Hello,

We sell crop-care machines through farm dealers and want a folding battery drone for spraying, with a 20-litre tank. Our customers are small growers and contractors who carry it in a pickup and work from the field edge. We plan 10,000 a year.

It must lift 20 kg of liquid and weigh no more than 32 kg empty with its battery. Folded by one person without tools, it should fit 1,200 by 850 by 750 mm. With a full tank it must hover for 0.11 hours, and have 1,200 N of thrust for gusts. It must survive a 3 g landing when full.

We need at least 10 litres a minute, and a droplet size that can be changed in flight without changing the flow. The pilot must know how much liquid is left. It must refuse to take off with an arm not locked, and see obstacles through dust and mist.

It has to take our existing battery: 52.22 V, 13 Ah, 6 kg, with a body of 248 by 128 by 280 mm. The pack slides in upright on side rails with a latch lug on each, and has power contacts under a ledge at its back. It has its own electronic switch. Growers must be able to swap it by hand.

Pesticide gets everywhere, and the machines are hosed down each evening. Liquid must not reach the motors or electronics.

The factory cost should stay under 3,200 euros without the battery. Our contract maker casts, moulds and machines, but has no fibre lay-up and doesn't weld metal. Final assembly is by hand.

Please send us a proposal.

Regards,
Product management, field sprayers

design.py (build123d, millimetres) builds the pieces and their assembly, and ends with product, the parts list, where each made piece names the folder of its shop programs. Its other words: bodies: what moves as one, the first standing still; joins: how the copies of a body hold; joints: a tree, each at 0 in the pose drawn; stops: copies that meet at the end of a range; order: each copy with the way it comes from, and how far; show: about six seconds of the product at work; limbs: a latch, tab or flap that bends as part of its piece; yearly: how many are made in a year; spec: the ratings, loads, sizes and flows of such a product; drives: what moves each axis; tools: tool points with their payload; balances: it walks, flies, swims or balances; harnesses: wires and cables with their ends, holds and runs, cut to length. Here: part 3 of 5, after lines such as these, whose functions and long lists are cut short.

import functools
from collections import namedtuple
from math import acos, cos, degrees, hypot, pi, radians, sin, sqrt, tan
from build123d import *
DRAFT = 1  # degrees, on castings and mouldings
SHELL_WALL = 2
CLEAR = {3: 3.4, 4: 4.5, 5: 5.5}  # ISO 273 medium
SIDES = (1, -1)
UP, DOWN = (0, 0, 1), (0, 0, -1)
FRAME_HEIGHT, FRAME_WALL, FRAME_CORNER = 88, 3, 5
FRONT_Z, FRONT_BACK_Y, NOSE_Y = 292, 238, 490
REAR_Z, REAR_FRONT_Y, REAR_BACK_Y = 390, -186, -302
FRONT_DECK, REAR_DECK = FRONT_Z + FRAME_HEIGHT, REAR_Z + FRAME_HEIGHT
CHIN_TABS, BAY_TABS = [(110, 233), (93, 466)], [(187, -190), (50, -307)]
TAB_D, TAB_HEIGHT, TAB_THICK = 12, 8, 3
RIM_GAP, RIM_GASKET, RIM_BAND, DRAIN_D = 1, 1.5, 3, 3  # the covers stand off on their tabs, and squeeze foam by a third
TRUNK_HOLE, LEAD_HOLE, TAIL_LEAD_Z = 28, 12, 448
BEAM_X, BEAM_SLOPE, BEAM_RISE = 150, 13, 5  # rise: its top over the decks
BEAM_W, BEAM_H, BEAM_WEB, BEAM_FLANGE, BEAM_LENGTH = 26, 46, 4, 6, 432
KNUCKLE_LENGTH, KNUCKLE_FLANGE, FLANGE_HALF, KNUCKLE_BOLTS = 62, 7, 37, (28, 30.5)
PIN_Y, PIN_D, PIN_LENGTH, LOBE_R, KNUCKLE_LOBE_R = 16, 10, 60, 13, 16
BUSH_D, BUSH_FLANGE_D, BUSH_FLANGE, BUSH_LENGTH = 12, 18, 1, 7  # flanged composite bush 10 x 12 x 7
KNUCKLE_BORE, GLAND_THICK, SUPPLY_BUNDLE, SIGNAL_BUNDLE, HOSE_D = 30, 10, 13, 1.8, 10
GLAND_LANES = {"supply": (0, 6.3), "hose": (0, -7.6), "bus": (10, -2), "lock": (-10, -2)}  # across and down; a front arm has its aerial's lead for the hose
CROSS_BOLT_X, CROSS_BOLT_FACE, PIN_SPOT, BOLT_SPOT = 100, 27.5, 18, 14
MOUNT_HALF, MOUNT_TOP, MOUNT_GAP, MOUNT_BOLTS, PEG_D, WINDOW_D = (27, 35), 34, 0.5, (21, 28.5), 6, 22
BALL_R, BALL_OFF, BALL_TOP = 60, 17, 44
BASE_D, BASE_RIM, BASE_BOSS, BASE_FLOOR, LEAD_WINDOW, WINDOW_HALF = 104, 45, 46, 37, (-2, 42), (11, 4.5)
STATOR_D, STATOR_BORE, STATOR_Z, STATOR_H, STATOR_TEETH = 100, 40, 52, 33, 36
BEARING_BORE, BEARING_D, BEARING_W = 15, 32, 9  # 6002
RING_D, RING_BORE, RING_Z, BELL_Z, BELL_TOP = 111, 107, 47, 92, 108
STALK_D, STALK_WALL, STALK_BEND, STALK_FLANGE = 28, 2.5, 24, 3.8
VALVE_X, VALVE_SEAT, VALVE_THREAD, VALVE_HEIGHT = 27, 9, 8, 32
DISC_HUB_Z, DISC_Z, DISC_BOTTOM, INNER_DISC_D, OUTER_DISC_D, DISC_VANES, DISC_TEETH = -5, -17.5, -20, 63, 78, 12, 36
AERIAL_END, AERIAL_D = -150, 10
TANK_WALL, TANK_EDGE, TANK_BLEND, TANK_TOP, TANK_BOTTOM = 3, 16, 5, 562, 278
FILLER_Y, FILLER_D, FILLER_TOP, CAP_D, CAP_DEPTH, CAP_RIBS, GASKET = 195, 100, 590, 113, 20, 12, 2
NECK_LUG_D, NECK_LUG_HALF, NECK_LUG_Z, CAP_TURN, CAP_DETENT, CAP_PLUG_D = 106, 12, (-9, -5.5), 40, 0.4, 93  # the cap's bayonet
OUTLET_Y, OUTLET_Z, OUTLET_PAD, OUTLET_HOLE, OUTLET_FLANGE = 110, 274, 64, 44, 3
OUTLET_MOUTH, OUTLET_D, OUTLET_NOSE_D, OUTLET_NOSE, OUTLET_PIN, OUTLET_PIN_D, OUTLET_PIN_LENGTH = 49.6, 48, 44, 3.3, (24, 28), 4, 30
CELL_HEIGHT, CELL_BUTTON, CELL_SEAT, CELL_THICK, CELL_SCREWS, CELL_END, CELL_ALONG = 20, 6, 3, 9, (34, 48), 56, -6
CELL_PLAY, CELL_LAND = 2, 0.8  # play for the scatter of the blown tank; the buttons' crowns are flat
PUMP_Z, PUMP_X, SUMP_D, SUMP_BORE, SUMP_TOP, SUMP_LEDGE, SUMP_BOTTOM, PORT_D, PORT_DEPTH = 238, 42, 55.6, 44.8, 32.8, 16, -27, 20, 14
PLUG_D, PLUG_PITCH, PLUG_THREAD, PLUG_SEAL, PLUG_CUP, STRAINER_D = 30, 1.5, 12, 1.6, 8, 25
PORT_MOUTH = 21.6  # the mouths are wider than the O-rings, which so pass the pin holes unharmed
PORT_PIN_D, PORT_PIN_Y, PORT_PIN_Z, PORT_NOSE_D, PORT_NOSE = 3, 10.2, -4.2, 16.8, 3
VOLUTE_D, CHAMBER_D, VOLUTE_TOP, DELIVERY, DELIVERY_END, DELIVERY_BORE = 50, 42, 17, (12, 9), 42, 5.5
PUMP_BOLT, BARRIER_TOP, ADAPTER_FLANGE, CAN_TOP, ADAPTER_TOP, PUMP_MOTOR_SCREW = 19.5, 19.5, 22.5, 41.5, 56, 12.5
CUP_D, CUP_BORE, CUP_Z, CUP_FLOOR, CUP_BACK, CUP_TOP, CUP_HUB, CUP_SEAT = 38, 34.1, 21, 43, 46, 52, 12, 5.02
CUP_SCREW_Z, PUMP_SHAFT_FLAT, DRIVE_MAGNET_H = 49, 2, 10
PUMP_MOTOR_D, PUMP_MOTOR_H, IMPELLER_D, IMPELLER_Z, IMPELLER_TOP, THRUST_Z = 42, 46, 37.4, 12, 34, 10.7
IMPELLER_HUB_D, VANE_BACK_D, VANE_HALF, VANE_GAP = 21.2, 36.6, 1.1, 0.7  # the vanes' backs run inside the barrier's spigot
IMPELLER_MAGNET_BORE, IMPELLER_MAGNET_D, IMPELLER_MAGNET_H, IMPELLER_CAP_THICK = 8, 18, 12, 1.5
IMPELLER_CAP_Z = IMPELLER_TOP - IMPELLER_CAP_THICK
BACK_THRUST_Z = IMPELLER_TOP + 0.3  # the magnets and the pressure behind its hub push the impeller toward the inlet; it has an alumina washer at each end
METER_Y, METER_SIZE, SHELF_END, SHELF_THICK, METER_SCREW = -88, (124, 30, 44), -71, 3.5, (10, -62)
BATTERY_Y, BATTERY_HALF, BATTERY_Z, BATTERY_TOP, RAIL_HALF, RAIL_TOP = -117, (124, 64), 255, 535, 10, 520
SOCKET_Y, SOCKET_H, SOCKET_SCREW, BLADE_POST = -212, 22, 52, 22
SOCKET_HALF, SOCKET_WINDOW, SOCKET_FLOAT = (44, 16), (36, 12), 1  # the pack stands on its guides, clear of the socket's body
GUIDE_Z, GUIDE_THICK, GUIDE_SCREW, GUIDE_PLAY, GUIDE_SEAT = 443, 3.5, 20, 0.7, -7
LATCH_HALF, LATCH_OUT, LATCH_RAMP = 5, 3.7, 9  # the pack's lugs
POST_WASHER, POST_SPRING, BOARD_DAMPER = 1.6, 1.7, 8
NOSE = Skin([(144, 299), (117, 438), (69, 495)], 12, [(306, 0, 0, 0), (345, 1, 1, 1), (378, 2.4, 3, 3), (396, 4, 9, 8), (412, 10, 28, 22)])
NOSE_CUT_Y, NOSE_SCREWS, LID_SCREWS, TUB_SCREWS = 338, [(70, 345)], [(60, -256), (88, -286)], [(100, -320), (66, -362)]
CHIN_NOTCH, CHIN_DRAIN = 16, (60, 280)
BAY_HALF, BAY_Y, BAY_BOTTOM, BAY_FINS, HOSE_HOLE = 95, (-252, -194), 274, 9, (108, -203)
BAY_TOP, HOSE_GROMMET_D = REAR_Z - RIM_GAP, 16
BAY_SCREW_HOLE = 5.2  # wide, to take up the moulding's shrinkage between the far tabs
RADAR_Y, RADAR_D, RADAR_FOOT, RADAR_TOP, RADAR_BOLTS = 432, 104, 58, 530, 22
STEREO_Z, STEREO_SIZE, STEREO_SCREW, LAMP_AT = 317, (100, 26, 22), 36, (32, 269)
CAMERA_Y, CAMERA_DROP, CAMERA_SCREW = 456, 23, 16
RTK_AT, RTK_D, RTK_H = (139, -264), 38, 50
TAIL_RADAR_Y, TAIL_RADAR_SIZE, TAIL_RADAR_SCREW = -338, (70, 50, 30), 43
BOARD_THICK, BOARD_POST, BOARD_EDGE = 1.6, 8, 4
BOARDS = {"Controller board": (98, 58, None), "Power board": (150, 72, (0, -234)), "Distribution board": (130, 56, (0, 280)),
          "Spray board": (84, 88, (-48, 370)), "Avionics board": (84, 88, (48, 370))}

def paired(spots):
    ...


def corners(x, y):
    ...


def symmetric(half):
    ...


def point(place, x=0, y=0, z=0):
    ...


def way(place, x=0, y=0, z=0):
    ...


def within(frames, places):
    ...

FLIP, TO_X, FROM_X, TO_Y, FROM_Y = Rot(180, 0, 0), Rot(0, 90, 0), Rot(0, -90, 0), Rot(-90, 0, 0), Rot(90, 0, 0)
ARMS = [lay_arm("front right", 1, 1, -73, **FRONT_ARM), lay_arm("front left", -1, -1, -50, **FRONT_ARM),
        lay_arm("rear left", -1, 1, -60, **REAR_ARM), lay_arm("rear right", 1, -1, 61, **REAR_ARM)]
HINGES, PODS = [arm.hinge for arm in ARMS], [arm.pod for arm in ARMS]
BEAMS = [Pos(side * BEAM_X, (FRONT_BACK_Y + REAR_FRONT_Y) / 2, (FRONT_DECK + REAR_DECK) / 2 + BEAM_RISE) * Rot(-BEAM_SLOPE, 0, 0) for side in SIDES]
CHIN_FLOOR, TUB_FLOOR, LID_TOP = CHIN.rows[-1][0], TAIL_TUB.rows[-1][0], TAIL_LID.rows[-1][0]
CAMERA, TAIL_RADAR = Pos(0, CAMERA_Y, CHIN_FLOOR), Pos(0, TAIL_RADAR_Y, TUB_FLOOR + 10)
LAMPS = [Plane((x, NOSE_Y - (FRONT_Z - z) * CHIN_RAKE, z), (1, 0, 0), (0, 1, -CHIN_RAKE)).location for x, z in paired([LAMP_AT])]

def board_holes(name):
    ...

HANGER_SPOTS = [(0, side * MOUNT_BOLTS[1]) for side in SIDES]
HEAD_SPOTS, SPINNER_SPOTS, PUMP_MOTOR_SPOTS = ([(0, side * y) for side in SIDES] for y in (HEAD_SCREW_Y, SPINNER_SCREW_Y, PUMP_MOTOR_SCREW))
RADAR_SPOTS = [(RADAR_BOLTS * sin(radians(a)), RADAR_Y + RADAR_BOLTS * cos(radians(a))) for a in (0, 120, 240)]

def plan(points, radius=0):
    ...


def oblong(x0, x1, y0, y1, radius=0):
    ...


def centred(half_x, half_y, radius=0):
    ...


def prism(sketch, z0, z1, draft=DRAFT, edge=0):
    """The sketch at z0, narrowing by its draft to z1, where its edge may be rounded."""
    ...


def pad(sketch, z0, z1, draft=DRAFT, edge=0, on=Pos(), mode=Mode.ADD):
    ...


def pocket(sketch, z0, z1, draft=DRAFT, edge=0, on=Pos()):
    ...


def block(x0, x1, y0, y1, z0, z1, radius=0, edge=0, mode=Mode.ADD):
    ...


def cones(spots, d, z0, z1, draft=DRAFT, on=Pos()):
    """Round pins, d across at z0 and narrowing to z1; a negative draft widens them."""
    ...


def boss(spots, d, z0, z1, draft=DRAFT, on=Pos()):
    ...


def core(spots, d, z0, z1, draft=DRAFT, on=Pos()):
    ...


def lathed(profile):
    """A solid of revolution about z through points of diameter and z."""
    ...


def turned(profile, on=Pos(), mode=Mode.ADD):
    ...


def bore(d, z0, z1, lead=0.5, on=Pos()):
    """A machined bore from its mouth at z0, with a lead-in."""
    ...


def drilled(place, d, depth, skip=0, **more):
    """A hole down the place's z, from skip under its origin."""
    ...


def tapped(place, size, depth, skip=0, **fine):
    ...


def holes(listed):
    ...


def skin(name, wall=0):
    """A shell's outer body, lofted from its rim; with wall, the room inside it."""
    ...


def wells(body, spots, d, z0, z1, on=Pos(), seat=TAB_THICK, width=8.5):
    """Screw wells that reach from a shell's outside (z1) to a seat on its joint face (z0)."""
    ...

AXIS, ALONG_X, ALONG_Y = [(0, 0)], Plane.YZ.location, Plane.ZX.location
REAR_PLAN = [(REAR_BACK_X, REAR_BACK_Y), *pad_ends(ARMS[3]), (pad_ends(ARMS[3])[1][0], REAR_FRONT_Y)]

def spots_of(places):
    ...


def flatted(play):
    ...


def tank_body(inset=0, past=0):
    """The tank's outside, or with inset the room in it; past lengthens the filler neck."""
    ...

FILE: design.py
TANK_HOLE = [drilled(Pos(0, OUTLET_Y, OUTLET_Z) * FLIP, OUTLET_HOLE, TANK_WALL + 2)]


def neck_arcs(bore_d, d, half):
    """Two opposite arcs of a ring, as wide as twice half."""
    with BuildSketch(mode=Mode.PRIVATE) as arcs:
        Circle(d / 2)
        Circle(bore_d / 2, mode=Mode.SUBTRACT)
        Rectangle(2 * half, 2 * d, mode=Mode.INTERSECT)
    return [Rot(0, 0, 90) * face for face in arcs.faces()]


def make_tank():
    with BuildPart() as tank:
        add(tank_body())
        add(tank_body(TANK_WALL, 1), mode=Mode.SUBTRACT)
        holes(TANK_HOLE)
    return tank.part


def cap_windows():
    """The cavity reaches through these to form the ledges."""
    ledge = NECK_LUG_Z[0] + CAP_DETENT
    with BuildPart(mode=Mode.PRIVATE) as windows:
        for arc in neck_arcs(FILLER_D + 0.2, NECK_LUG_D + 2.2, NECK_LUG_HALF + 5):
            pad(arc, GASKET + 4, ledge)
        for arc in neck_arcs(FILLER_D + 0.8, NECK_LUG_D + 0.6, NECK_LUG_HALF + 0.2):  # the gasket snaps the lugs into these
            pad(arc, ledge, NECK_LUG_Z[0], 0)
    return windows.solids()


def make_tank_cap():
    top, rim = GASKET + 3, GASKET - CAP_DEPTH
    with BuildPart() as cap:
        boss(AXIS, CAP_D, rim, top)
        fillet(cap.edges().sort_by(Axis.Z)[-1], 1.5)
        grip = prism(oblong(CAP_D / 2 - 2, CAP_D / 2 + 5, -1.8, 1.8, 1.2), rim, top - 4)
        with PolarLocations(0, CAP_RIBS):
            add(grip)
        core(AXIS, NECK_LUG_D + 1.6, rim, GASKET)
        for arc in neck_arcs(FILLER_D + 1, NECK_LUG_D + 3, NECK_LUG_HALF + 4):
            pad(arc, NECK_LUG_Z[0] + CAP_DETENT, NECK_LUG_Z[0] - 3, 8)
        add(cap_windows(), mode=Mode.SUBTRACT)
        boss(AXIS, CAP_PLUG_D, GASKET, -5)
        core(AXIS, CAP_PLUG_D - 4, -5, GASKET)
        core(AXIS, 8.2, top, GASKET)  # for the vent
    return cap.part


PORTS = [Rot(0, side * 90, 0) * Pos(0, 0, PUMP_X) for side in SIDES]
PORT_PINS = [Pos(10, side * PORT_PIN_Y, PORT_PIN_Z) * TO_X for side in SIDES]
OUTLET_PINS = [Pos(OUTLET_PIN_LENGTH / 2, side * OUTLET_PIN[0], OUTLET_PIN[1]) * TO_X for side in SIDES]
PORT_HOLES, VOLUTE_NOTCHES = ([drilled(place, PORT_PIN_D, 23, -1.5) for place in places] for places in (within(PORTS, PORT_PINS), PORT_PINS))
OUTLET_NOTCHES = [drilled(place, OUTLET_PIN_D, OUTLET_PIN_LENGTH + 4, -2) for place in OUTLET_PINS]
SUMP_HOLES = [*PORT_HOLES, *OUTLET_NOTCHES, tapped(Pos(0, 0, SUMP_BOTTOM) * FLIP, PLUG_D, PLUG_THREAD + 3, pitch=PLUG_PITCH)]


def make_tank_outlet(cast=False):
    """Spin welded over the tank's hole, and drawn in the sump's frame. Its O-ring seals in the sump's bore, so the two pins carry only the pumps' weight."""
    top, end, shoulder, neck = OUTLET_Z - PUMP_Z, SUMP_LEDGE + 0.4, SUMP_LEDGE + OUTLET_NOSE, OUTLET_Z - PUMP_Z - OUTLET_FLANGE
    with BuildPart() as outlet:
        turned([(0, end), (OUTLET_NOSE_D - 0.05, end), (OUTLET_NOSE_D + 0.05, shoulder), (OUTLET_D - 0.3, shoulder), (OUTLET_D - 0.2, shoulder + 1.5),
                (OUTLET_MOUTH - 0.3, shoulder + 4), (OUTLET_MOUTH - 0.1, neck), (OUTLET_PAD - 4.2, neck), (OUTLET_PAD - 4, top), (0, top)])
        boss(AXIS, OUTLET_HOLE, top, top + 2.5, 2)
        core(AXIS, OUTLET_HOLE - 3, top + 2.5, end + 2.5, 2)
        core(AXIS, STRAINER_D + 0.4, end + 2.5, end, 2)
        if not cast:
            holes(OUTLET_NOTCHES)
    return outlet.part


def sump_cores(past=0):
    """The pumps' ports."""
    port = lathed([(0, -24), (16.9, -24), (17.1, -PORT_DEPTH), (PORT_D - 0.1, -PORT_DEPTH), (PORT_D, -10), (PORT_MOUTH, -7.5), (PORT_MOUTH + 0.15, 0),
                   (PORT_MOUTH + 0.15, 1 + past), (0, 1 + past)])
    return [place * port for place in PORTS]


def make_sump(cast=False):
    """Pinned onto the tank's outlet, it carries both pumps and the flow meter. The plug below drains the tank and lets the strainer out."""
    throat = SUMP_BOTTOM + PLUG_THREAD
    with BuildPart() as sump:
        turned([(0, SUMP_BOTTOM), (37, SUMP_BOTTOM), (37.4, throat - 3), (SUMP_D, 0), (SUMP_D - 0.7, SUMP_TOP), (0, SUMP_TOP)], Rot(0, 0, 90))
        boss(AXIS, PORT_MOUTH + 5.4, -PUMP_X, PUMP_X, 0, ALONG_X)
        for x, z in corners(PUMP_X + PORT_PIN_Z, 10):
            pad(centred(3.4, 14, 1), 0, z, on=Pos(x, 0))
        pad(centred(10, SUMP_D / 2 - 0.5), 0, SUMP_TOP, 0.6)  # shoulders on which the outlet's pins come out
        pad(oblong(-18, 18, SHELF_END, -15, 4), 0, -SHELF_THICK)
        for side in SIDES:
            pad(oblong(-1.2, 1.2, SHELF_END + 4, -12), -SHELF_THICK, -11, on=Pos(side * 16.4, 0))
        turned([(0, SUMP_BOTTOM), (PLUG_D - 2.2, SUMP_BOTTOM), (PLUG_D - 1.8, throat), (34, throat), (SUMP_BORE - 0.5, -4), (SUMP_BORE, SUMP_LEDGE), (OUTLET_D - 0.1, SUMP_LEDGE),
                (OUTLET_D, SUMP_LEDGE + 5), (OUTLET_MOUTH, SUMP_LEDGE + 7.5), (OUTLET_MOUTH + 0.2, SUMP_TOP), (0, SUMP_TOP)], Rot(0, 0, 90), Mode.SUBTRACT)
        add(sump_cores(), mode=Mode.SUBTRACT)
        core(paired([METER_SCREW]), CLEAR[4] + 0.1, 0, -SHELF_THICK)
        if not cast:
            holes(SUMP_HOLES)
    return sump.part


DELIVERY_AXIS = Pos(DELIVERY[0], 0, DELIVERY[1]) * FROM_Y
PUMP_SPOTS = corners(PUMP_BOLT, PUMP_BOLT)


def delivery_core(past=0):
    return cones(AXIS, DELIVERY_BORE - 0.6, 10, DELIVERY_END + past, -0.6, DELIVERY_AXIS)


def make_pump_volute(cast=False):
    middle = DELIVERY[1]
    with BuildPart() as volute:
        turned([(0, 0.2 - PORT_DEPTH), (PORT_NOSE_D, 0.2 - PORT_DEPTH), (PORT_NOSE_D + 0.1, PORT_NOSE - PORT_DEPTH), (PORT_D - 0.2, PORT_NOSE - PORT_DEPTH),
                (PORT_D - 0.15, -9.7), (PORT_MOUTH - 0.15, -7.2), (PORT_MOUTH, 0),
                (VOLUTE_D - 3, 0), (VOLUTE_D, middle), (VOLUTE_D - 0.3, VOLUTE_TOP), (0, VOLUTE_TOP)])
        boss(PUMP_SPOTS, 7.5, middle, VOLUTE_TOP)
        turned([(0, 10), (10.5, 10), (10.5, 31), (7.8, 31), (7.8, 37), (8.8, 37), (7.6, DELIVERY_END), (0, DELIVERY_END)], DELIVERY_AXIS)
        core(AXIS, CHAMBER_D, VOLUTE_TOP, 2.5)
        core(AXIS, CHAMBER_D + 4, VOLUTE_TOP, VOLUTE_TOP - 1.2)  # the O-ring's rebate
        core(AXIS, 12.6, -PORT_DEPTH, 2.5)
        pad(centred(7, 1), 2.5, -4, 2)  # a web across the inlet carries a post, which takes the impeller's thrust and the spindle's end
        boss(AXIS, 7.4, 2.5, -1, 20)
        boss(AXIS, 7, 2.5, THRUST_Z)
        core(AXIS, 4.25, THRUST_Z, 1.5, 0.5)
        core(PUMP_SPOTS, 2.35, VOLUTE_TOP, middle, 0.5)
        add(delivery_core(), mode=Mode.SUBTRACT)
        if not cast:
            holes(VOLUTE_NOTCHES)
    return volute.part


def make_pump_spindle():
    return make_ring(0, 4, 6, CAN_TOP - 2)


def make_pump_barrier():
    """The can that parts the wet side from the motor, moulded round the spindle."""
    with BuildPart() as barrier:
        pad(centred(VOLUTE_D / 2, VOLUTE_D / 2, 7), VOLUTE_TOP, BARRIER_TOP)
        boss(AXIS, CHAMBER_D - 0.2, VOLUTE_TOP, VOLUTE_TOP - 2, 3)
        core(AXIS, CHAMBER_D - 4, VOLUTE_TOP - 2, VOLUTE_TOP, 3)
        boss(AXIS, 25.4, BARRIER_TOP, CAN_TOP)
        core(AXIS, 22.4, VOLUTE_TOP, CAN_TOP - 1.8)
        boss(AXIS, 8, CAN_TOP - 1.8, BACK_THRUST_Z + 1)
        add(make_pump_spindle(), mode=Mode.SUBTRACT)
        core(PUMP_SPOTS, 3.3, BARRIER_TOP, VOLUTE_TOP)
    return barrier.part


IMPELLER_BORE = [drilled(Pos(0, 0, IMPELLER_TOP), 3.9, IMPELLER_TOP - IMPELLER_Z + 2, ream=4.1)]


def make_impeller_magnet():
    return make_ring(IMPELLER_MAGNET_BORE, IMPELLER_MAGNET_D, IMPELLER_CAP_Z - IMPELLER_MAGNET_H, IMPELLER_CAP_Z)


def make_impeller_cap():
    """Welded ultrasonically into the impeller's back, at the hub and at the sleeve, it shuts the magnet off from the liquid."""
    with BuildPart() as cap:
        boss(AXIS, IMPELLER_MAGNET_D, IMPELLER_CAP_Z, IMPELLER_TOP, -DRAFT)
        core(AXIS, IMPELLER_MAGNET_BORE, IMPELLER_CAP_Z, IMPELLER_TOP)
    return cap.part


def make_impeller(cast=False):
    """Moulded round its magnet. The vanes are open on both sides, so that no shroud takes the pump's pressure to the thrust washer."""
    with BuildPart() as impeller:
        boss(AXIS, IMPELLER_HUB_D, IMPELLER_Z, IMPELLER_TOP)
        front = prism(oblong(6.5, IMPELLER_D / 2, -VANE_HALF, VANE_HALF), IMPELLER_Z, 3.2)
        back = prism(oblong(IMPELLER_HUB_D / 2 - 1, VANE_BACK_D / 2, -VANE_HALF, VANE_HALF), IMPELLER_Z, VOLUTE_TOP - VANE_GAP)
        with PolarLocations(0, 6):
            add([front, back])
        core(spots_of(PolarLocations(6.8, 6, 30)), 3.8, IMPELLER_Z, IMPELLER_Z + 6.5)
        core(AXIS, 3.8, IMPELLER_TOP, IMPELLER_Z, 0.6)
        add([make_impeller_magnet(), make_impeller_cap()], mode=Mode.SUBTRACT)
        if not cast:
            holes(IMPELLER_BORE)
    return impeller.part


CUP_HOLE = [tapped(Pos(CUP_HUB / 2, 0, CUP_SCREW_Z) * TO_X, 3, 4.8)]
ADAPTER_HOLE = [drilled(Pos(VOLUTE_D / 2, 0, CUP_SCREW_Z) * TO_X, 4, 6)]  # for the set screw's key


def make_magnet_cup():
    """It slides onto the motor's shaft, and a set screw bears on the shaft's flat."""
    with BuildPart() as cup:
        turned([(0, CUP_Z), (CUP_D, CUP_Z), (CUP_D, CUP_BACK), (CUP_HUB, CUP_BACK), (CUP_HUB, CUP_TOP), (0, CUP_TOP)])
        bore(CUP_BORE, CUP_Z, CUP_FLOOR, 0.4)
        core(AXIS, CUP_SEAT, CUP_FLOOR, CUP_TOP, 0)
        holes(CUP_HOLE)
    return cup.part


def make_pump_adapter(cast=False):
    with BuildPart() as adapter:
        pad(centred(VOLUTE_D / 2, VOLUTE_D / 2, 7), BARRIER_TOP, ADAPTER_FLANGE)
        boss(AXIS, 46.4, ADAPTER_FLANGE, ADAPTER_TOP)
        core(AXIS, 41.6, BARRIER_TOP, ADAPTER_TOP - 2.5)
        core(AXIS, 14.2, ADAPTER_TOP, ADAPTER_TOP - 2.5)
        core(PUMP_MOTOR_SPOTS, CLEAR[3], ADAPTER_TOP, ADAPTER_TOP - 2.5)
        core(PUMP_SPOTS, 3.3, ADAPTER_FLANGE, BARRIER_TOP)
        if not cast:
            holes(ADAPTER_HOLE)
    return adapter.part


# ---------------------------------------------------------------- shells

def nose_notches():
    """Over the knuckles, and round the stereo cameras."""
    rim, half = NOSE.rows[0][0] - 1, STEREO_SIZE[0] / 2 + 2
    return [prism(oblong(-170, 170, 280, NOSE_CUT_Y + 2), rim, FRONT_DECK + 0.5, 2),
            prism(oblong(-half, half, NOSE_Y - 10, NOSE_Y + 12), rim, STEREO_Z + STEREO_SIZE[1] / 2 + 1, 2)]


def make_nose_shell():
    with BuildPart() as shell:
        add(skin("nose"))
        add(skin("nose", SHELL_WALL), mode=Mode.SUBTRACT)
        add(nose_notches(), mode=Mode.SUBTRACT)
        wells(skin("nose", SHELL_WALL / 2), paired(NOSE_SCREWS), CLEAR[4], FRONT_DECK, FRONT_DECK + 40)
        core([(0, RADAR_Y)], RADAR_FOOT + 2, NOSE.rows[-1][0], NOSE.rows[-1][0] - SHELL_WALL)
    return shell.part


LAMP_HOLES = [drilled(place, 12.3, SHELL_WALL + 1) for place in LAMPS]


def chin_notch():
    """For the pumps' leads."""
    return prism(oblong(-CHIN_NOTCH, CHIN_NOTCH, FRONT_BACK_Y - 4, FRONT_BACK_Y + 16), FRONT_Z + 1, FRONT_Z - 16, 3)


def make_chin_cover(cast=False):
    rim = FRONT_Z - RIM_GAP
    with BuildPart() as cover:
        add(skin("chin"))
        boss(paired(CHIN_TABS), TAB_D + 3, FRONT_Z, rim - TAB_THICK)
        add(skin("chin", SHELL_WALL), mode=Mode.SUBTRACT)
        split(bisect_by=Plane.XY.offset(rim), keep=Keep.BOTTOM)
        boss(paired(CHIN_TABS), 8, rim, FRONT_Z, 3)
        add(chin_notch(), mode=Mode.SUBTRACT)
        core(paired(CHIN_TABS), CLEAR[4] + 0.1, FRONT_Z, rim - TAB_THICK)
        core(paired([CHIN_DRAIN]), DRAIN_D, CHIN_FLOOR, CHIN_FLOOR + SHELL_WALL)
        core(AXIS, LEAD_HOLE, 0, SHELL_WALL, on=CAMERA)
        core(paired([(CAMERA_SCREW, 0)]), CLEAR[3], 0, SHELL_WALL, on=CAMERA)
        if not cast:
            holes(LAMP_HOLES)
    return cover.part


def make_tail_lid():
    with BuildPart() as lid:
        add(skin("lid"))
        add(skin("lid", SHELL_WALL), mode=Mode.SUBTRACT)
        wells(skin("lid", SHELL_WALL / 2), paired(LID_SCREWS), CLEAR[4], REAR_DECK, LID_TOP + 5)
        boss(paired(TUB_SCREWS), 7.4, LID_TOP - SHELL_WALL, REAR_DECK)
        core(paired(TUB_SCREWS), 2.8, REAR_DECK, LID_TOP - 5, 0.5)
        core(paired([RTK_AT]), 12.4, LID_TOP, LID_TOP - SHELL_WALL)
        for side in SIDES:  # ribs that carry the overhang
            pad(oblong(-0.7, 0.7, -388, -248), LID_TOP - SHELL_WALL, LID_TOP - 10, on=Pos(side * 36, 0))
    return lid.part


TUB_HOLE = [drilled(Pos(0, REAR_BACK_Y + 1, TAIL_LEAD_Z) * TO_Y, LEAD_HOLE, 5)]

def make_tail_tub(cast=False):
    with BuildPart() as tub:
        add(skin("tub"))
        add(skin("tub", SHELL_WALL), mode=Mode.SUBTRACT)
        wells(skin("tub", SHELL_WALL / 2), paired(TUB_SCREWS), 3.8, REAR_DECK, TUB_FLOOR - 5)
        pocket(centred(TAIL_RADAR_SIZE[0] / 2 + 0.5, TAIL_RADAR_SIZE[1] / 2 + 0.5, 6), TUB_FLOOR, TUB_FLOOR + SHELL_WALL, on=Pos(0, TAIL_RADAR_Y))
        boss(paired([(TAIL_RADAR_SCREW, 0)]), 6.2, -8, 0, on=TAIL_RADAR)
        core(paired([(TAIL_RADAR_SCREW, 0)]), 2.35, 0, -8, 0.5, TAIL_RADAR)
        if not cast:
            holes(TUB_HOLE)
    return tub.part


def make_bay_cover():
    """Shuts the rear frame from below; its ribbed box takes the slack of the power leads, and has two weep holes."""
    under, (back, front) = BAY_TOP - TAB_THICK, BAY_Y
    with BuildPart() as cover:
        pad(plan(symmetric(REAR_PLAN), FRAME_CORNER), BAY_TOP, under)
        boss(paired(BAY_TABS), TAB_D + 3, BAY_TOP, under)
        boss(paired(BAY_TABS), 8, BAY_TOP, REAR_Z, 3)
        pad(oblong(-BAY_HALF, BAY_HALF, back, front, 10), under, BAY_BOTTOM, edge=5)
        rib = prism(oblong(-1.6, 1.6, back - 5, back + 3), under, BAY_BOTTOM + 8, 0.5)
        with GridLocations(18, 0, BAY_FINS, 1):
            add(rib)
        pocket(oblong(2.2 - BAY_HALF, BAY_HALF - 2.2, back + 2.2, front - 2.2, 8), BAY_TOP, BAY_BOTTOM + 2.2, edge=3)
        core(paired([HOSE_HOLE]), HOSE_GROMMET_D + 0.1, under, BAY_TOP)
        core(paired([(BAY_HALF - 15, sum(BAY_Y) / 2)]), DRAIN_D, BAY_BOTTOM, BAY_BOTTOM + 2.2)
        core(paired(BAY_TABS), BAY_SCREW_HOLE, REAR_Z, under)
    return cover.part


def make_board(name):
    with BuildPart() as board:
        with BuildSketch():
            Rectangle(*BOARDS[name][:2])
            with Locations(*board_holes(name)):
                Circle(1.6, mode=Mode.SUBTRACT)
            for kind, x, y, turn, nets in PLUGS[name].values():
                if kind in HEAVY_PINS:
                    with Locations(Pos(x, y) * Rot(0, 0, turn)), GridLocations(HEAVY_PINS[kind][0], 0, len(nets.split()), 1):
                        Circle(HEAVY_PINS[kind][1] / 2, mode=Mode.SUBTRACT)
        extrude(amount=BOARD_THICK)
    return board.part


# ---------------------------------------------------------------- bought units

def make_ring(bore_d, d, z0, z1):
    with BuildPart() as ring:
        turned([(bore_d, z0), (d, z0), (d, z1), (bore_d, z1)])
    return ring.part


def make_disc_springs(bore_d, d, thick, count, height):
    """Conical discs face to face, as squeezed; thick is that of a nested pack."""
    pitch = height / count
    with BuildPart() as stack:
        for n in range(count):
            (foot, top), land, z = (d, bore_d)[::(-1) ** n], 0.6 * (-1) ** n, n * pitch
            turned([(foot, z), (foot - land, z), (top, z + pitch - thick), (top, z + pitch), (top + land, z + pitch), (foot, z + thick)])
    return stack.part


def make_outer_ring():
    """A bearing's outer ring, with its balls and seals."""
    with BuildPart() as ring:
        turned([(20.9, 0), (BEARING_D - 0.6, 0), (BEARING_D, 0.3), (BEARING_D, BEARING_W - 0.3), (BEARING_D - 0.6, BEARING_W), (20.9, BEARING_W)])
    return ring.part


def make_stator():
    with BuildPart() as stator:
        with BuildSketch(Plane.XY.offset(STATOR_Z)):
            Circle(34)
            with PolarLocations(STATOR_D / 2 - 1.1, STATOR_TEETH):
                Rectangle(2, 6.8)
            with PolarLocations(26, 8):
                Circle(4, mode=Mode.SUBTRACT)
            Circle(STATOR_BORE / 2, mode=Mode.SUBTRACT)
        extrude(amount=STATOR_H)
        with Locations((0, 0, STATOR_Z + STATOR_H / 2)), PolarLocations(40.7, STATOR_TEETH):
            Box(14.6, 5.4, STATOR_H + 8)  # the coils
    return stator.part


def make_magnet_ring():
    with BuildPart() as ring:
        with BuildSketch(Plane.XY.offset(STATOR_Z)):
            Circle(RING_BORE / 2 - 0.04)
            Circle(STATOR_D / 2 + 0.6, mode=Mode.SUBTRACT)
            with PolarLocations(STATOR_D / 2 + 1, 42):
                Rectangle(3, 1, mode=Mode.SUBTRACT)
        extrude(amount=STATOR_H)
    return ring.part


def make_small_motor(d, z0, height, spots, pilot):
    with BuildPart() as motor:
        turned([(0, z0 - 2), (pilot, z0 - 2), (pilot, z0), (d, z0), (d, z0 + height - 2), (d - 4, z0 + height), (0, z0 + height)])
        core(spots, 3, z0, z0 + 7, 0)
        core(AXIS, 5.06, z0 - 2, z0 + 20, 0)
    return motor.part


def make_atomizer_shaft():
    with BuildPart() as shaft:
        turned([(0, 19.9), (5, 19.9), (5, -2.1), (8.5, -2.1), (8.5, DISC_HUB_Z), (5, DISC_HUB_Z), (5, DISC_BOTTOM - 9), (0, DISC_BOTTOM - 9)])
        pad(flatted(0.01), DISC_HUB_Z, DISC_BOTTOM + 0.4, 0)
    return shaft.part


def make_pump_motor_shaft():
    with BuildPart() as shaft:
        boss(AXIS, 5, CUP_FLOOR, ADAPTER_TOP + 19.9, 0)
        block(PUMP_SHAFT_FLAT, 3, -3, 3, CUP_FLOOR, CUP_TOP, mode=Mode.SUBTRACT)
    return shaft.part


def make_set_screw():
    with BuildPart() as screw:
        turned([(0, -4), (2, -4), (3, -3.5), (3, 0), (0, 0)])
        pocket(hexagon(1.5), 0, -2, 0)
    return screw.part


def make_ball(d):
    with BuildPart() as sphere:
        Sphere(d / 2)
    return sphere.part


def make_board_damper():
    with BuildPart() as damper:
        turned([(0, -4.5), (3, -4.5), (3, 0), (7, 0), (7, BOARD_DAMPER), (3, BOARD_DAMPER), (3, BOARD_DAMPER - 5), (0, BOARD_DAMPER - 5)])
    return damper.part


def make_drip_valve():
    with BuildPart() as valve:
        turned([(4, -VALVE_THREAD), (8, -VALVE_THREAD), (8, 0), (13, 0), (13, 20), (7.8, 22), (7.8, 27), (8.8, 27), (7.6, VALVE_HEIGHT), (4, VALVE_HEIGHT)])
    return valve.part


def make_aerial():
    flange = -MOUNT_TOP - STALK_FLANGE
    with BuildPart() as aerial:
        block(-15, 15, -MOUNT_HALF[1], MOUNT_HALF[1], -MOUNT_TOP, flange, 6)
        turned([(0, flange), (STALK_D, flange), (STALK_D, -BALL_R - 1), (AERIAL_D + 2, -BALL_R - 6), (AERIAL_D, AERIAL_END + 3), (5, AERIAL_END), (0, AERIAL_END)])
        core(HANGER_SPOTS, CLEAR[4], -MOUNT_TOP, flange, 0)
    return aerial.part


def make_bush():
    with BuildPart() as bush:
        end = BUSH_FLANGE - BUSH_LENGTH
        turned([(PIN_D + 0.06, end), (BUSH_D - 0.6, end), (BUSH_D, end + 0.8), (BUSH_D, 0), (BUSH_FLANGE_D, 0), (BUSH_FLANGE_D, BUSH_FLANGE), (PIN_D + 0.06, BUSH_FLANGE)])
    return bush.part


def make_battery():
    (x, y), rail, ledge = BATTERY_HALF, BEAM_X - BEAM_W / 2 - GUIDE_THICK - GUIDE_PLAY, REAR_DECK + SOCKET_H + SOCKET_FLOAT
    with BuildPart() as battery:
        block(-x, x, -y, y, BATTERY_TOP - 60, BATTERY_Z, 12, 6)
        block(-x, x, -y, y, BATTERY_TOP - 60, BATTERY_TOP, 12, 6)
        block(-96, 96, SOCKET_Y - BATTERY_Y - 21, 0, ledge, BATTERY_TOP - 2, 10, 6)  # the ledge with the contacts
        block(-rail, rail, -RAIL_HALF, RAIL_HALF, GUIDE_Z + GUIDE_SEAT, RAIL_TOP, 2)
        pad(plan(symmetric([(rail, RAIL_TOP - LATCH_RAMP), (rail + LATCH_OUT, RAIL_TOP - 2), (rail + LATCH_OUT, RAIL_TOP)])), -LATCH_HALF, LATCH_HALF, 0, on=FROM_Y)
        pad(plan(symmetric([(80, BATTERY_TOP - 8), (68, BATTERY_TOP + 22)]), 6), -11, 11, 0, on=FROM_Y)  # handle
        pocket(plan(symmetric([(62, BATTERY_TOP), (58, BATTERY_TOP + 15)]), 3), -12, 12, 0, on=FROM_Y)
        with Locations((0, 0, BATTERY_Z + 100)), GridLocations(32, 2 * y, 7, 2):
            Box(14, 6, 160, mode=Mode.SUBTRACT)  # cooling flutes
        with Locations((0, SOCKET_Y - BATTERY_Y, ledge)), GridLocations(2 * BLADE_POST, 0, 2, 1):
            Box(3, 22, 32, mode=Mode.SUBTRACT)
        pocket(centred(7.5, 3.5), ledge, ledge + 9, 0, on=Pos(0, SOCKET_Y - BATTERY_Y))
    return battery.part


def make_battery_socket():
    with BuildPart() as socket:
        pad(centred(*SOCKET_HALF, 5), RIM_GAP, SOCKET_H, 0, 2)
        block(-SOCKET_SCREW - 7, SOCKET_SCREW + 7, -9, 9, RIM_GAP, 5, 6)
        boss(paired([(SOCKET_SCREW, 0)]), 12, 0, RIM_GAP, 0)
        block(-7, 7, -3, 3, SOCKET_H, SOCKET_H + 8, 1)  # signal contacts
        core(paired([(SOCKET_SCREW, 0)]), CLEAR[4], 0, 5, 0)
        with Locations((0, 0, SOCKET_H)), GridLocations(2 * BLADE_POST, 0, 2, 1):
            Box(3, 20, 28)  # blades
        boss(paired([(BLADE_POST, 0)]), 16, RIM_GAP, -FRAME_WALL - BOARD_POST, 0)  # posts to the power board
        core(paired([(BLADE_POST, 0)]), 6, -FRAME_WALL - BOARD_POST, 0, 0)
    return socket.part


def make_load_cell():
    with BuildPart() as cell:
        block(-8, 8, -8, CELL_END, 1, CELL_THICK, 2)
        block(-8, 8, CELL_SCREWS[0] - 7, CELL_END, 0, 1, 2)
        boss(AXIS, 2 * CELL_BUTTON - 2, CELL_THICK, CELL_HEIGHT - CELL_BUTTON, 0)
        with Locations((0, 0, CELL_HEIGHT - CELL_BUTTON)):
            Sphere(CELL_BUTTON)
        split(bisect_by=Plane.XY.offset(CELL_HEIGHT - CELL_LAND), keep=Keep.BOTTOM)
        core([(0, y) for y in CELL_SCREWS], CLEAR[4], 0, CELL_THICK, 0)
    return cell.part


def make_strainer():
    """A mesh tube that stands in the drain plug; the liquid enters at its top, and dirt falls into the plug."""
    foot, bore_d = SUMP_BOTTOM - PLUG_SEAL + PLUG_THREAD - PLUG_CUP, STRAINER_D - 3
    with BuildPart() as strainer:
        turned([(bore_d, foot), (STRAINER_D, foot), (STRAINER_D, SUMP_LEDGE - 2), (STRAINER_D + 2.4, SUMP_LEDGE - 2), (STRAINER_D + 2.4, SUMP_LEDGE + 0.2),
                (STRAINER_D, SUMP_LEDGE + 0.2), (STRAINER_D, SUMP_LEDGE + 2), (STRAINER_D - 1, SUMP_LEDGE + 3), (bore_d, SUMP_LEDGE + 3)])
        with PolarLocations(STRAINER_D / 2, 8):
            Box(6, 6, 24, mode=Mode.SUBTRACT)  # the mesh over these windows is left out
    return strainer.part


def make_drain_plug():
    with BuildPart() as plug:
        turned([(0, -3), (38, -3), (38, 0), (PLUG_D, 0), (PLUG_D, PLUG_THREAD - 1), (PLUG_D - 2, PLUG_THREAD), (0, PLUG_THREAD)])
        pad(hexagon(24), -3, -10, 0)
        core(AXIS, STRAINER_D + 0.2, PLUG_THREAD, PLUG_THREAD - PLUG_CUP, 0)
    return plug.part


def make_chin_grommet():
    with BuildPart() as grommet:
        block(-CHIN_NOTCH, CHIN_NOTCH, -8, 8, 0, 6, 1)
        core(paired([(8, 0)]), 4.6, 0, 6, 0)
        core(AXIS, 2.8, 0, 6, 0)
    return grommet.part


def make_grommet(hole, bore_d, mouth, panel):
    with BuildPart() as grommet:
        turned([(mouth, 2), (hole + 3, 2), (hole + 4, 0), (hole, 0), (hole, -panel), (hole + 4, -panel), (hole + 3, -panel - 2), (mouth, -panel - 2),
                (bore_d, 1 - panel), (bore_d, -1)])
    return grommet.part


def make_vent():
    with BuildPart() as vent:
        turned([(2, -2), (7, -2), (9.2, GASKET), (8.1, GASKET), (8.1, GASKET + 3), (20, GASKET + 3), (14, GASKET + 7), (2, GASKET + 7)])
    return vent.part


METER_INLETS = [(side * (PUMP_X + DELIVERY[1]), -side * DELIVERY[0]) for side in SIDES]
BARB, BARB_LENGTH = [(0, 0), (7.8, 0), (7.8, 6), (8.8, 6), (7.6, 11), (0, 11)], 11


def make_flow_meter():
    x, y, z = (size / 2 for size in METER_SIZE)
    with BuildPart() as meter:
        Box(*METER_SIZE)
        fillet(meter.edges(), 4)
        block(-17, 17, y - 1, METER_SCREW[1] - METER_Y + 7, 0, 8, 3)
        core(paired([(METER_SCREW[0], METER_SCREW[1] - METER_Y)]), 4, 0, 8, 0)
        for side, (across, high) in zip(SIDES, METER_INLETS):
            for port, depth in ((Pos(across, y, high) * TO_Y, y + 3), (Pos(side * x, 0, high) * Rot(0, side * 90, 0), x - abs(across))):
                turned(BARB, port)
                core(AXIS, DELIVERY_BORE, BARB_LENGTH, -depth, 0, port)
    return meter.part


def make_radar():
    top, low = RADAR_TOP - FRONT_DECK, NOSE.rows[-1][0] - FRONT_DECK + 2
    with BuildPart() as radar:
        turned([(0, 0), (RADAR_FOOT, 0), (RADAR_FOOT, low), (RADAR_D - 8, low), (RADAR_D, low + 5), (RADAR_D, low + 22), (RADAR_D - 2, low + 23), (RADAR_D - 5, top), (0, top)])
        fillet(radar.edges().sort_by(Axis.Z)[-1], 14)
        core([(x, y - RADAR_Y) for x, y in RADAR_SPOTS], 4, 0, 10, 0)
    return radar.part


def make_eared_unit(size, screw, z0):
    """A sealed module with two screw ears."""
    with BuildPart() as unit:
        block(-size[0] / 2, size[0] / 2, -size[1] / 2, size[1] / 2, z0, z0 + size[2], 6, 2)
        block(-screw - 4.5, screw + 4.5, -5, 5, 0, TAB_THICK, 4)
        core(paired([(screw, 0)]), CLEAR[3], 0, TAB_THICK, 0)
    return unit.part


def make_stereo_unit():
    x, y, z = STEREO_SIZE
    with BuildPart() as unit:
        block(-x / 2, x / 2, -y / 2, y / 2, 0, z, 9, 3)
        core(paired([(STEREO_SCREW, 0)]), 16, z, z - 3, 30)
        core(paired([(STEREO_SCREW, 0)]), 3, 0, 7, 0)
    return unit.part


def make_camera_yoke():
    with BuildPart() as yoke:
        pad(oblong(-13, 13, -CAMERA_DROP - 13, 14, 12), -28, 28, 0, on=ALONG_X)
        split(bisect_by=Plane.XY, keep=Keep.BOTTOM)
        block(-18, 18, -20, 20, -6, -50, mode=Mode.SUBTRACT)
        core([(0, -CAMERA_DROP)], 6.06, -24, 24, 0, ALONG_X)
        core(paired([(CAMERA_SCREW, 0)]), 3, 0, -5.5, 0)
    return yoke.part


def make_camera_head():
    with BuildPart() as head:
        boss(AXIS, 30, -17.8, 17.8, 0, ALONG_X)
        fillet(head.edges().filter_by(GeomType.CIRCLE), 3)
        boss(AXIS, 6, -23.8, 23.8, 0, ALONG_X)
        turned([(0, 0), (17, 0), (17, 19), (13, 19), (11, 17.5), (0, 17.5)], TO_Y)
    return head.part


def make_lamp():
    with BuildPart() as lamp:
        turned([(0, -9), (12, -9), (12, 0), (24, 0), (24, 5), (20, 7), (0, 8)])
    return lamp.part


def make_rtk_antenna():
    with BuildPart() as antenna:
        turned([(0, -7), (12, -7), (12, 0), (RTK_D, 0), (RTK_D, 10), (RTK_D - 2, 11), (RTK_D - 6, RTK_H), (0, RTK_H)])
        fillet(antenna.edges().sort_by(Axis.Z)[-1], 11)
    return antenna.part


def make_o_ring(bore_d, cord):
    with BuildPart() as ring:
        Torus((bore_d + cord) / 2, cord / 2)
    return ring.part


def hexagon(flats):
    return plan([(flats / sqrt(3) * cos(k * pi / 3), flats / sqrt(3) * sin(k * pi / 3)) for k in range(6)])


@functools.cache
def make_screw(kind, d, length):
    with BuildPart() as screw:
        if kind == "TAPPING":
            head, high = 1.89 * d, 0.83 * d
            turned([(0, -length), (0.2 * d, -length), (d, 0.8 * d - length), (d, 0), (head, 0), (head, 0.58 * high), (0.66 * head, high), (0, high)])
            for turn in (0, 90):
                pocket(centred(0.5 * d, 0.12 * d), high, high / 2, 0, on=Rot(0, 0, turn))
        else:
            head, key = {3: (5.5, 2.5), 4: (7, 3), 5: (8.5, 4), 6: (10, 5)}[d]
            turned([(0, -length), (0.78 * d, -length), (d, 0.12 * d - length), (d, 0), (head, 0), (head, 0.9 * d), (0.9 * head, d), (0, d)])
            pocket(hexagon(key), d, 0.45 * d, 0)
    return screw.part


def make_shoulder_screw(d, length, size, thread, head, high, key):
    """ISO 7379; the shoulder's end lies on z = 0."""
    with BuildPart() as screw:
        turned([(0, -thread), (size - 1.2, -thread), (size, 0.6 - thread), (size, 0), (d - 0.5, 0), (d, 0.25), (d, length), (head, length),
                (head, length + high - 0.5), (head - 1, length + high), (0, length + high)])
        pocket(hexagon(key), length + high, length + 0.4 * high, 0)
    return screw.part


def make_nut(size, flats, high, collar=0):
    with BuildPart() as nut:
        extrude(hexagon(flats), high)
        if collar:
            boss(AXIS, 0.94 * flats, high, collar, 18)
        Hole(size / 2)
    return nut.part


def make_wing_nut():
    with BuildPart() as nut:
        pad(plan(symmetric([(4, 2.3), (9.5, 6), (12.5, 11.5), (8.5, 13), (3.5, 6.5)])), -1, 1, 0, on=FROM_Y)
        boss(AXIS, 10, 0, 6.5, 8.5)
        Hole(2.5)
    return nut.part


# ---------------------------------------------------------------- wiring

VOLTS, ARM_AMPS, PHASE_AMPS = 52.22, 28, 37  # in a hover with the full tank
FULL_VOLTS = 58.8  # a charged pack
RAIL_AMPS = {"+12V": 0.9, "FLIGHT_12V": 0.5, "WORK_12V": 0.5, "RADAR_12V": 1}  # into the avionics board
POWER, BUS, SMALL_MOTOR = "GND VBAT", "GND CANH CANL", "{0}_V GND {0}_PWM {0}_TACHO"
PHASES, DISC, TAIL_BUS, SPRAY_BUS, AVIONICS_FEED = "U V W", SMALL_MOTOR.format("DISC"), f"TAIL_12V {BUS}", f"SPRAY_12V {BUS}", f"+12V {BUS} FLIGHT_12V WORK_12V RADAR_12V GND"
HEAVY_PINS = {"XT90": (10.9, 5.2), "supply pads": (10, 4.4), "phase pads": (11.5, 3.5), "posts": (2 * BLADE_POST, 6.2)}  # pitch and hole
# Connectors: kind, x and y on the board, turn, and the nets from pin 1 on
PLUGS = {
    "Controller board": {"J1": ("supply pads", -26, 0, 90, POWER), "J2": ("phase pads", 42, 0, 90, PHASES), "J3": ("GH", -36, 0, 90, BUS),
                         "J4": ("XH", -17, -3.75, 90, DISC)},
    "Power board": {"J1": ("posts", 0, -22, 0, POWER), "J2": ("XT90", 50, 8, 90, POWER), "J3": ("XT90", -50, 8, 90, POWER),
                    "J4": ("XT90", 58, -21, 90, POWER), "J5": ("XT90", 38, -21, 90, POWER), "J6": ("GH", 67, 12, 90, BUS), "J7": ("GH", -67, 12, 90, BUS),
                    "J8": ("GH", 56, 29, 0, "TAIL_12V GND LOCK4"), "J9": ("GH", -56, 29, 0, "TAIL_12V GND LOCK3"), "J10": ("GH", 0, 29, 0, TAIL_BUS),
                    "J11": ("GH", -62, -18, 90, TAIL_BUS + " LOCK3 LOCK4"), "J12": ("GH", 20, 29, 0, BUS)},
    "Distribution board": {"J1": ("XT90", 44, 15, 90, POWER), "J2": ("XT90", 24, 15, 90, POWER), "J3": ("XT90", 44, -12, 90, POWER),
                           "J4": ("XT90", -44, -12, 90, POWER), "J5": ("GH", 58, -12, 90, BUS), "J6": ("GH", -58, -12, 90, BUS),
                           "J7": ("XH", 12, -22, 0, AVIONICS_FEED), "J8": ("GH", -10, -23, 0, SPRAY_BUS), "J9": ("XT30", -30, -22, 0, "GND VSPRAY")},
    "Spray board": {"J1": ("XT30", 4, 36, 0, "GND VSPRAY"), "J2": ("GH", 26, 30, 0, SPRAY_BUS), "J3": ("XH", 27, 16, 0, SMALL_MOTOR.format("PUMP1")),
                    "J4": ("XH", 10, 16, 0, SMALL_MOTOR.format("PUMP2")), "J5": ("GH", 32, 3, 0, SPRAY_BUS),
                    **{f"J{6 + n}": ("GH", -36, 24 - 16 * n, 90, f"+3V3 GND CELL{n + 1}_P CELL{n + 1}_N") for n in range(3)}},
    "Avionics board": {"J1": ("XH", -30, 30, 0, AVIONICS_FEED), "J2": ("GH", -36, 14, 90, TAIL_BUS + " LOCK3 LOCK4"), "J3": ("GH", -36, -12, 90, f"RADAR_12V {BUS}"),
                       "J4": ("GH", -26, -38, 0, f"CAMERA_12V {BUS}"), "J5": ("GH", -14, -38, 0, f"CAMERA_12V {BUS}"),
                       "J6": ("GH", -2, -38, 0, "RADIO_12V GND RADIO_TX RADIO_RX"), "J7": ("GH", 10, -38, 0, "LAMP1_12V LAMPS"), "J8": ("GH", -36, -26, 90, "LAMP2_12V LAMPS"),
                       "J9": ("GH", 28, 38, 0, "LOCK1_12V GND LOCK1"), "J10": ("GH", -36, 1, 90, "LOCK2_12V GND LOCK2"),
                       "J11": ("U.FL", 35, 11, 0, "RF1 GND"), "J12": ("U.FL", 35, -15, 0, "RF2 GND")},
}
FREE = {  # free lengths, from end to hold to end
    "Front supply": [26, 722, 150], "Rear supply": [26, 686, 150], "Front bus": [21, 685, 145], "Rear bus": [21, 640, 140], "Front phases": [120, 25],
    "Rear phases": [120, 25], "Front motor": [33], "Rear motor": [33], "Front right lock": [55, 150], "Front left lock": [55, 240], "Rear lock": [55, 120],
    "Front aerial": [905, 305], "Rear atomizer": [350], "Rear outlet": [270, 19], "Rear hose": [1063, 94, 385],
    "Trunk 1": [740], "Trunk 2": [790], "Right load cell": [135, 375], "Left load cell": [135, 240], "Front load cell": [240],
    "Right antenna": [1190], "Left antenna": [985], "Pump": [175, 170], "Lamp": [190], "Avionics feed": [95], "Spray bus": [95], "Spray feed": [75],
    "Tail bus": [850], "Main radar": [120], "Stereo cameras": [115], "Radio module": [115], "Tail radar": [95], "Flow meter": [215, 185], "Pilot camera": [190],
    "Video": [195], "Battery bus": [120]}
COLOURS = {"GND": "black", "VBAT": "red", "VSPRAY": "red", "CANH": "yellow", "CANL": "green", "U": "black", "V": "red", "W": "blue",
           **dict.fromkeys(RAIL_AMPS, "red")}
ETHERNET = {"TX+": "orange", "TX-": "white", "RX+": "green", "RX-": "grey"}
BULLETS, OUTLET_PLUG, PHASE_PITCH = (*LEAD_WINDOW, 2), (40, 0, -18), 5.6  # under the pod's covers, so that motor, controller and stalk come off singly


def of_end(name, k):
    """An arm's copy of a piece that differs from front to rear."""
    return f"{('Front', 'Rear')[k // 2]} {name}-{k % 2 + 1}"


def on_board(name, ref, k=0):
    """A controller is wired on the bench."""
    copy = f"{name} board-{k + 1}"
    return {"board": copy, "ref": ref, "keyed": "label", **({"after": copy} if name == "Controller" else {})}


def on_unit(copy, place, at=(0, 0, 0), out=UP, by="lead", **more):
    return {"on": copy, "by": by, "at": point(place, *at), "out": way(place, *out), **more}


def inline(copy, place, at, out, by, first, second, **more):
    """Both halves of a plug pair, which joins the end of the first harness to the start of the second."""
    return on_unit(copy, place, at, out, by, mates=f"{second}.a", **more), on_unit(copy, place, at, [-v for v in out], by, mates=f"{first}.b", **more)


def held(by, place, at, through, **more):
    return {"by": by, "at": point(place, *at), "along": way(place, *through), **more}


def along(place, *points):
    return [point(place, *spot) for spot in points]


def sided(side, *points):
    return [[side * x, y, z] for x, y, z in points]


def harness(name, after, start, end, route, cover=None, **content):
    """One run from start to end; the route lists points and holds."""
    either_side = " ".join(word for word in name.lower().split() if word not in ("left", "right")).capitalize()
    lengths, holds = iter(FREE.get(name) or FREE[either_side]), {}
    vias = [["a", next(lengths)]]
    for stop in route:
        if isinstance(stop, dict):
            holds[key := f"h{len(holds) + 1}"] = stop
            vias[-1].append(key)
            if cover == "braid" and len(holds) == 1:  # it starts at the first hold
                vias.append([key])
            vias[-1].append(next(lengths))
        else:
            vias[-1].append(list(stop))
    runs = [*vias[:-1], {"via": [*vias[-1], "b"], **({"cover": cover} if cover else {})}]
    return {"name": name, "after": after, "ends": {"a": start, "b": end}, "holds": holds, "runs": runs, **content}


def wired(name, after, start, end, route, size="AWG26 PTFE", amps=0.1, cover=None, nets=None):
    """Pin to pin, as a rule with the nets of the board's connector at the end; amps flow in the supply's wires only."""
    nets = (nets or PLUGS[end["board"].rsplit("-", 1)[0]][end["ref"]][-1]).split()
    wires = [[net, f"a.{n}", f"b.{n}", f"{size} {COLOURS.get(net, ('blue', 'red' if n == 1 else 'white')[n % 2])}",
              RAIL_AMPS.get(net, amps if n < 3 or net in ("W", "GND") else 0.02)] for n, net in enumerate(nets, 1)]
    return harness(name, after, start, end, route, cover, wires=wires)


def piped(name, after, start, end, route, kind, d):
    return harness(name, after, start, end, route, cables=[{"kind": kind, "d": d, "from": "a", "to": "b"}])


def in_gland(k, lane):
    y, down = GLAND_LANES[lane]
    return held(of_end("hinge gland", k), HINGES[k], (KNUCKLE_FLANGE - GLAND_THICK / 2 - KNUCKLE_LENGTH, y, down * ARMS[k].spin), (-1, 0, 0), after=of_end("hinge gland", k))


def through_hinge(k, lane):
    """Inward past the cross bolt, which parts the hose from the wires, and behind the pin to the gland; the slack for folding lies in the tube."""
    y, z = GLAND_LANES[lane][0], GLAND_LANES[lane][1] * ARMS[k].spin
    aside = 11 if lane == "hose" else y / 2 - 11
    return [*along(HINGES[k], (CROSS_BOLT_X + 60, aside, z), (CROSS_BOLT_X, aside, z), (0, y - 7, z)), in_gland(k, lane)]


def through_beam(k, x, z):
    """From the rear frame to the front one."""
    return along(BEAMS[k], *((x, y, z - BEAM_H / 2) for y in (-BEAM_LENGTH / 2 - 6, 20 - BEAM_LENGTH / 2, BEAM_LENGTH / 2 - 10, BEAM_LENGTH / 2 + 16)))
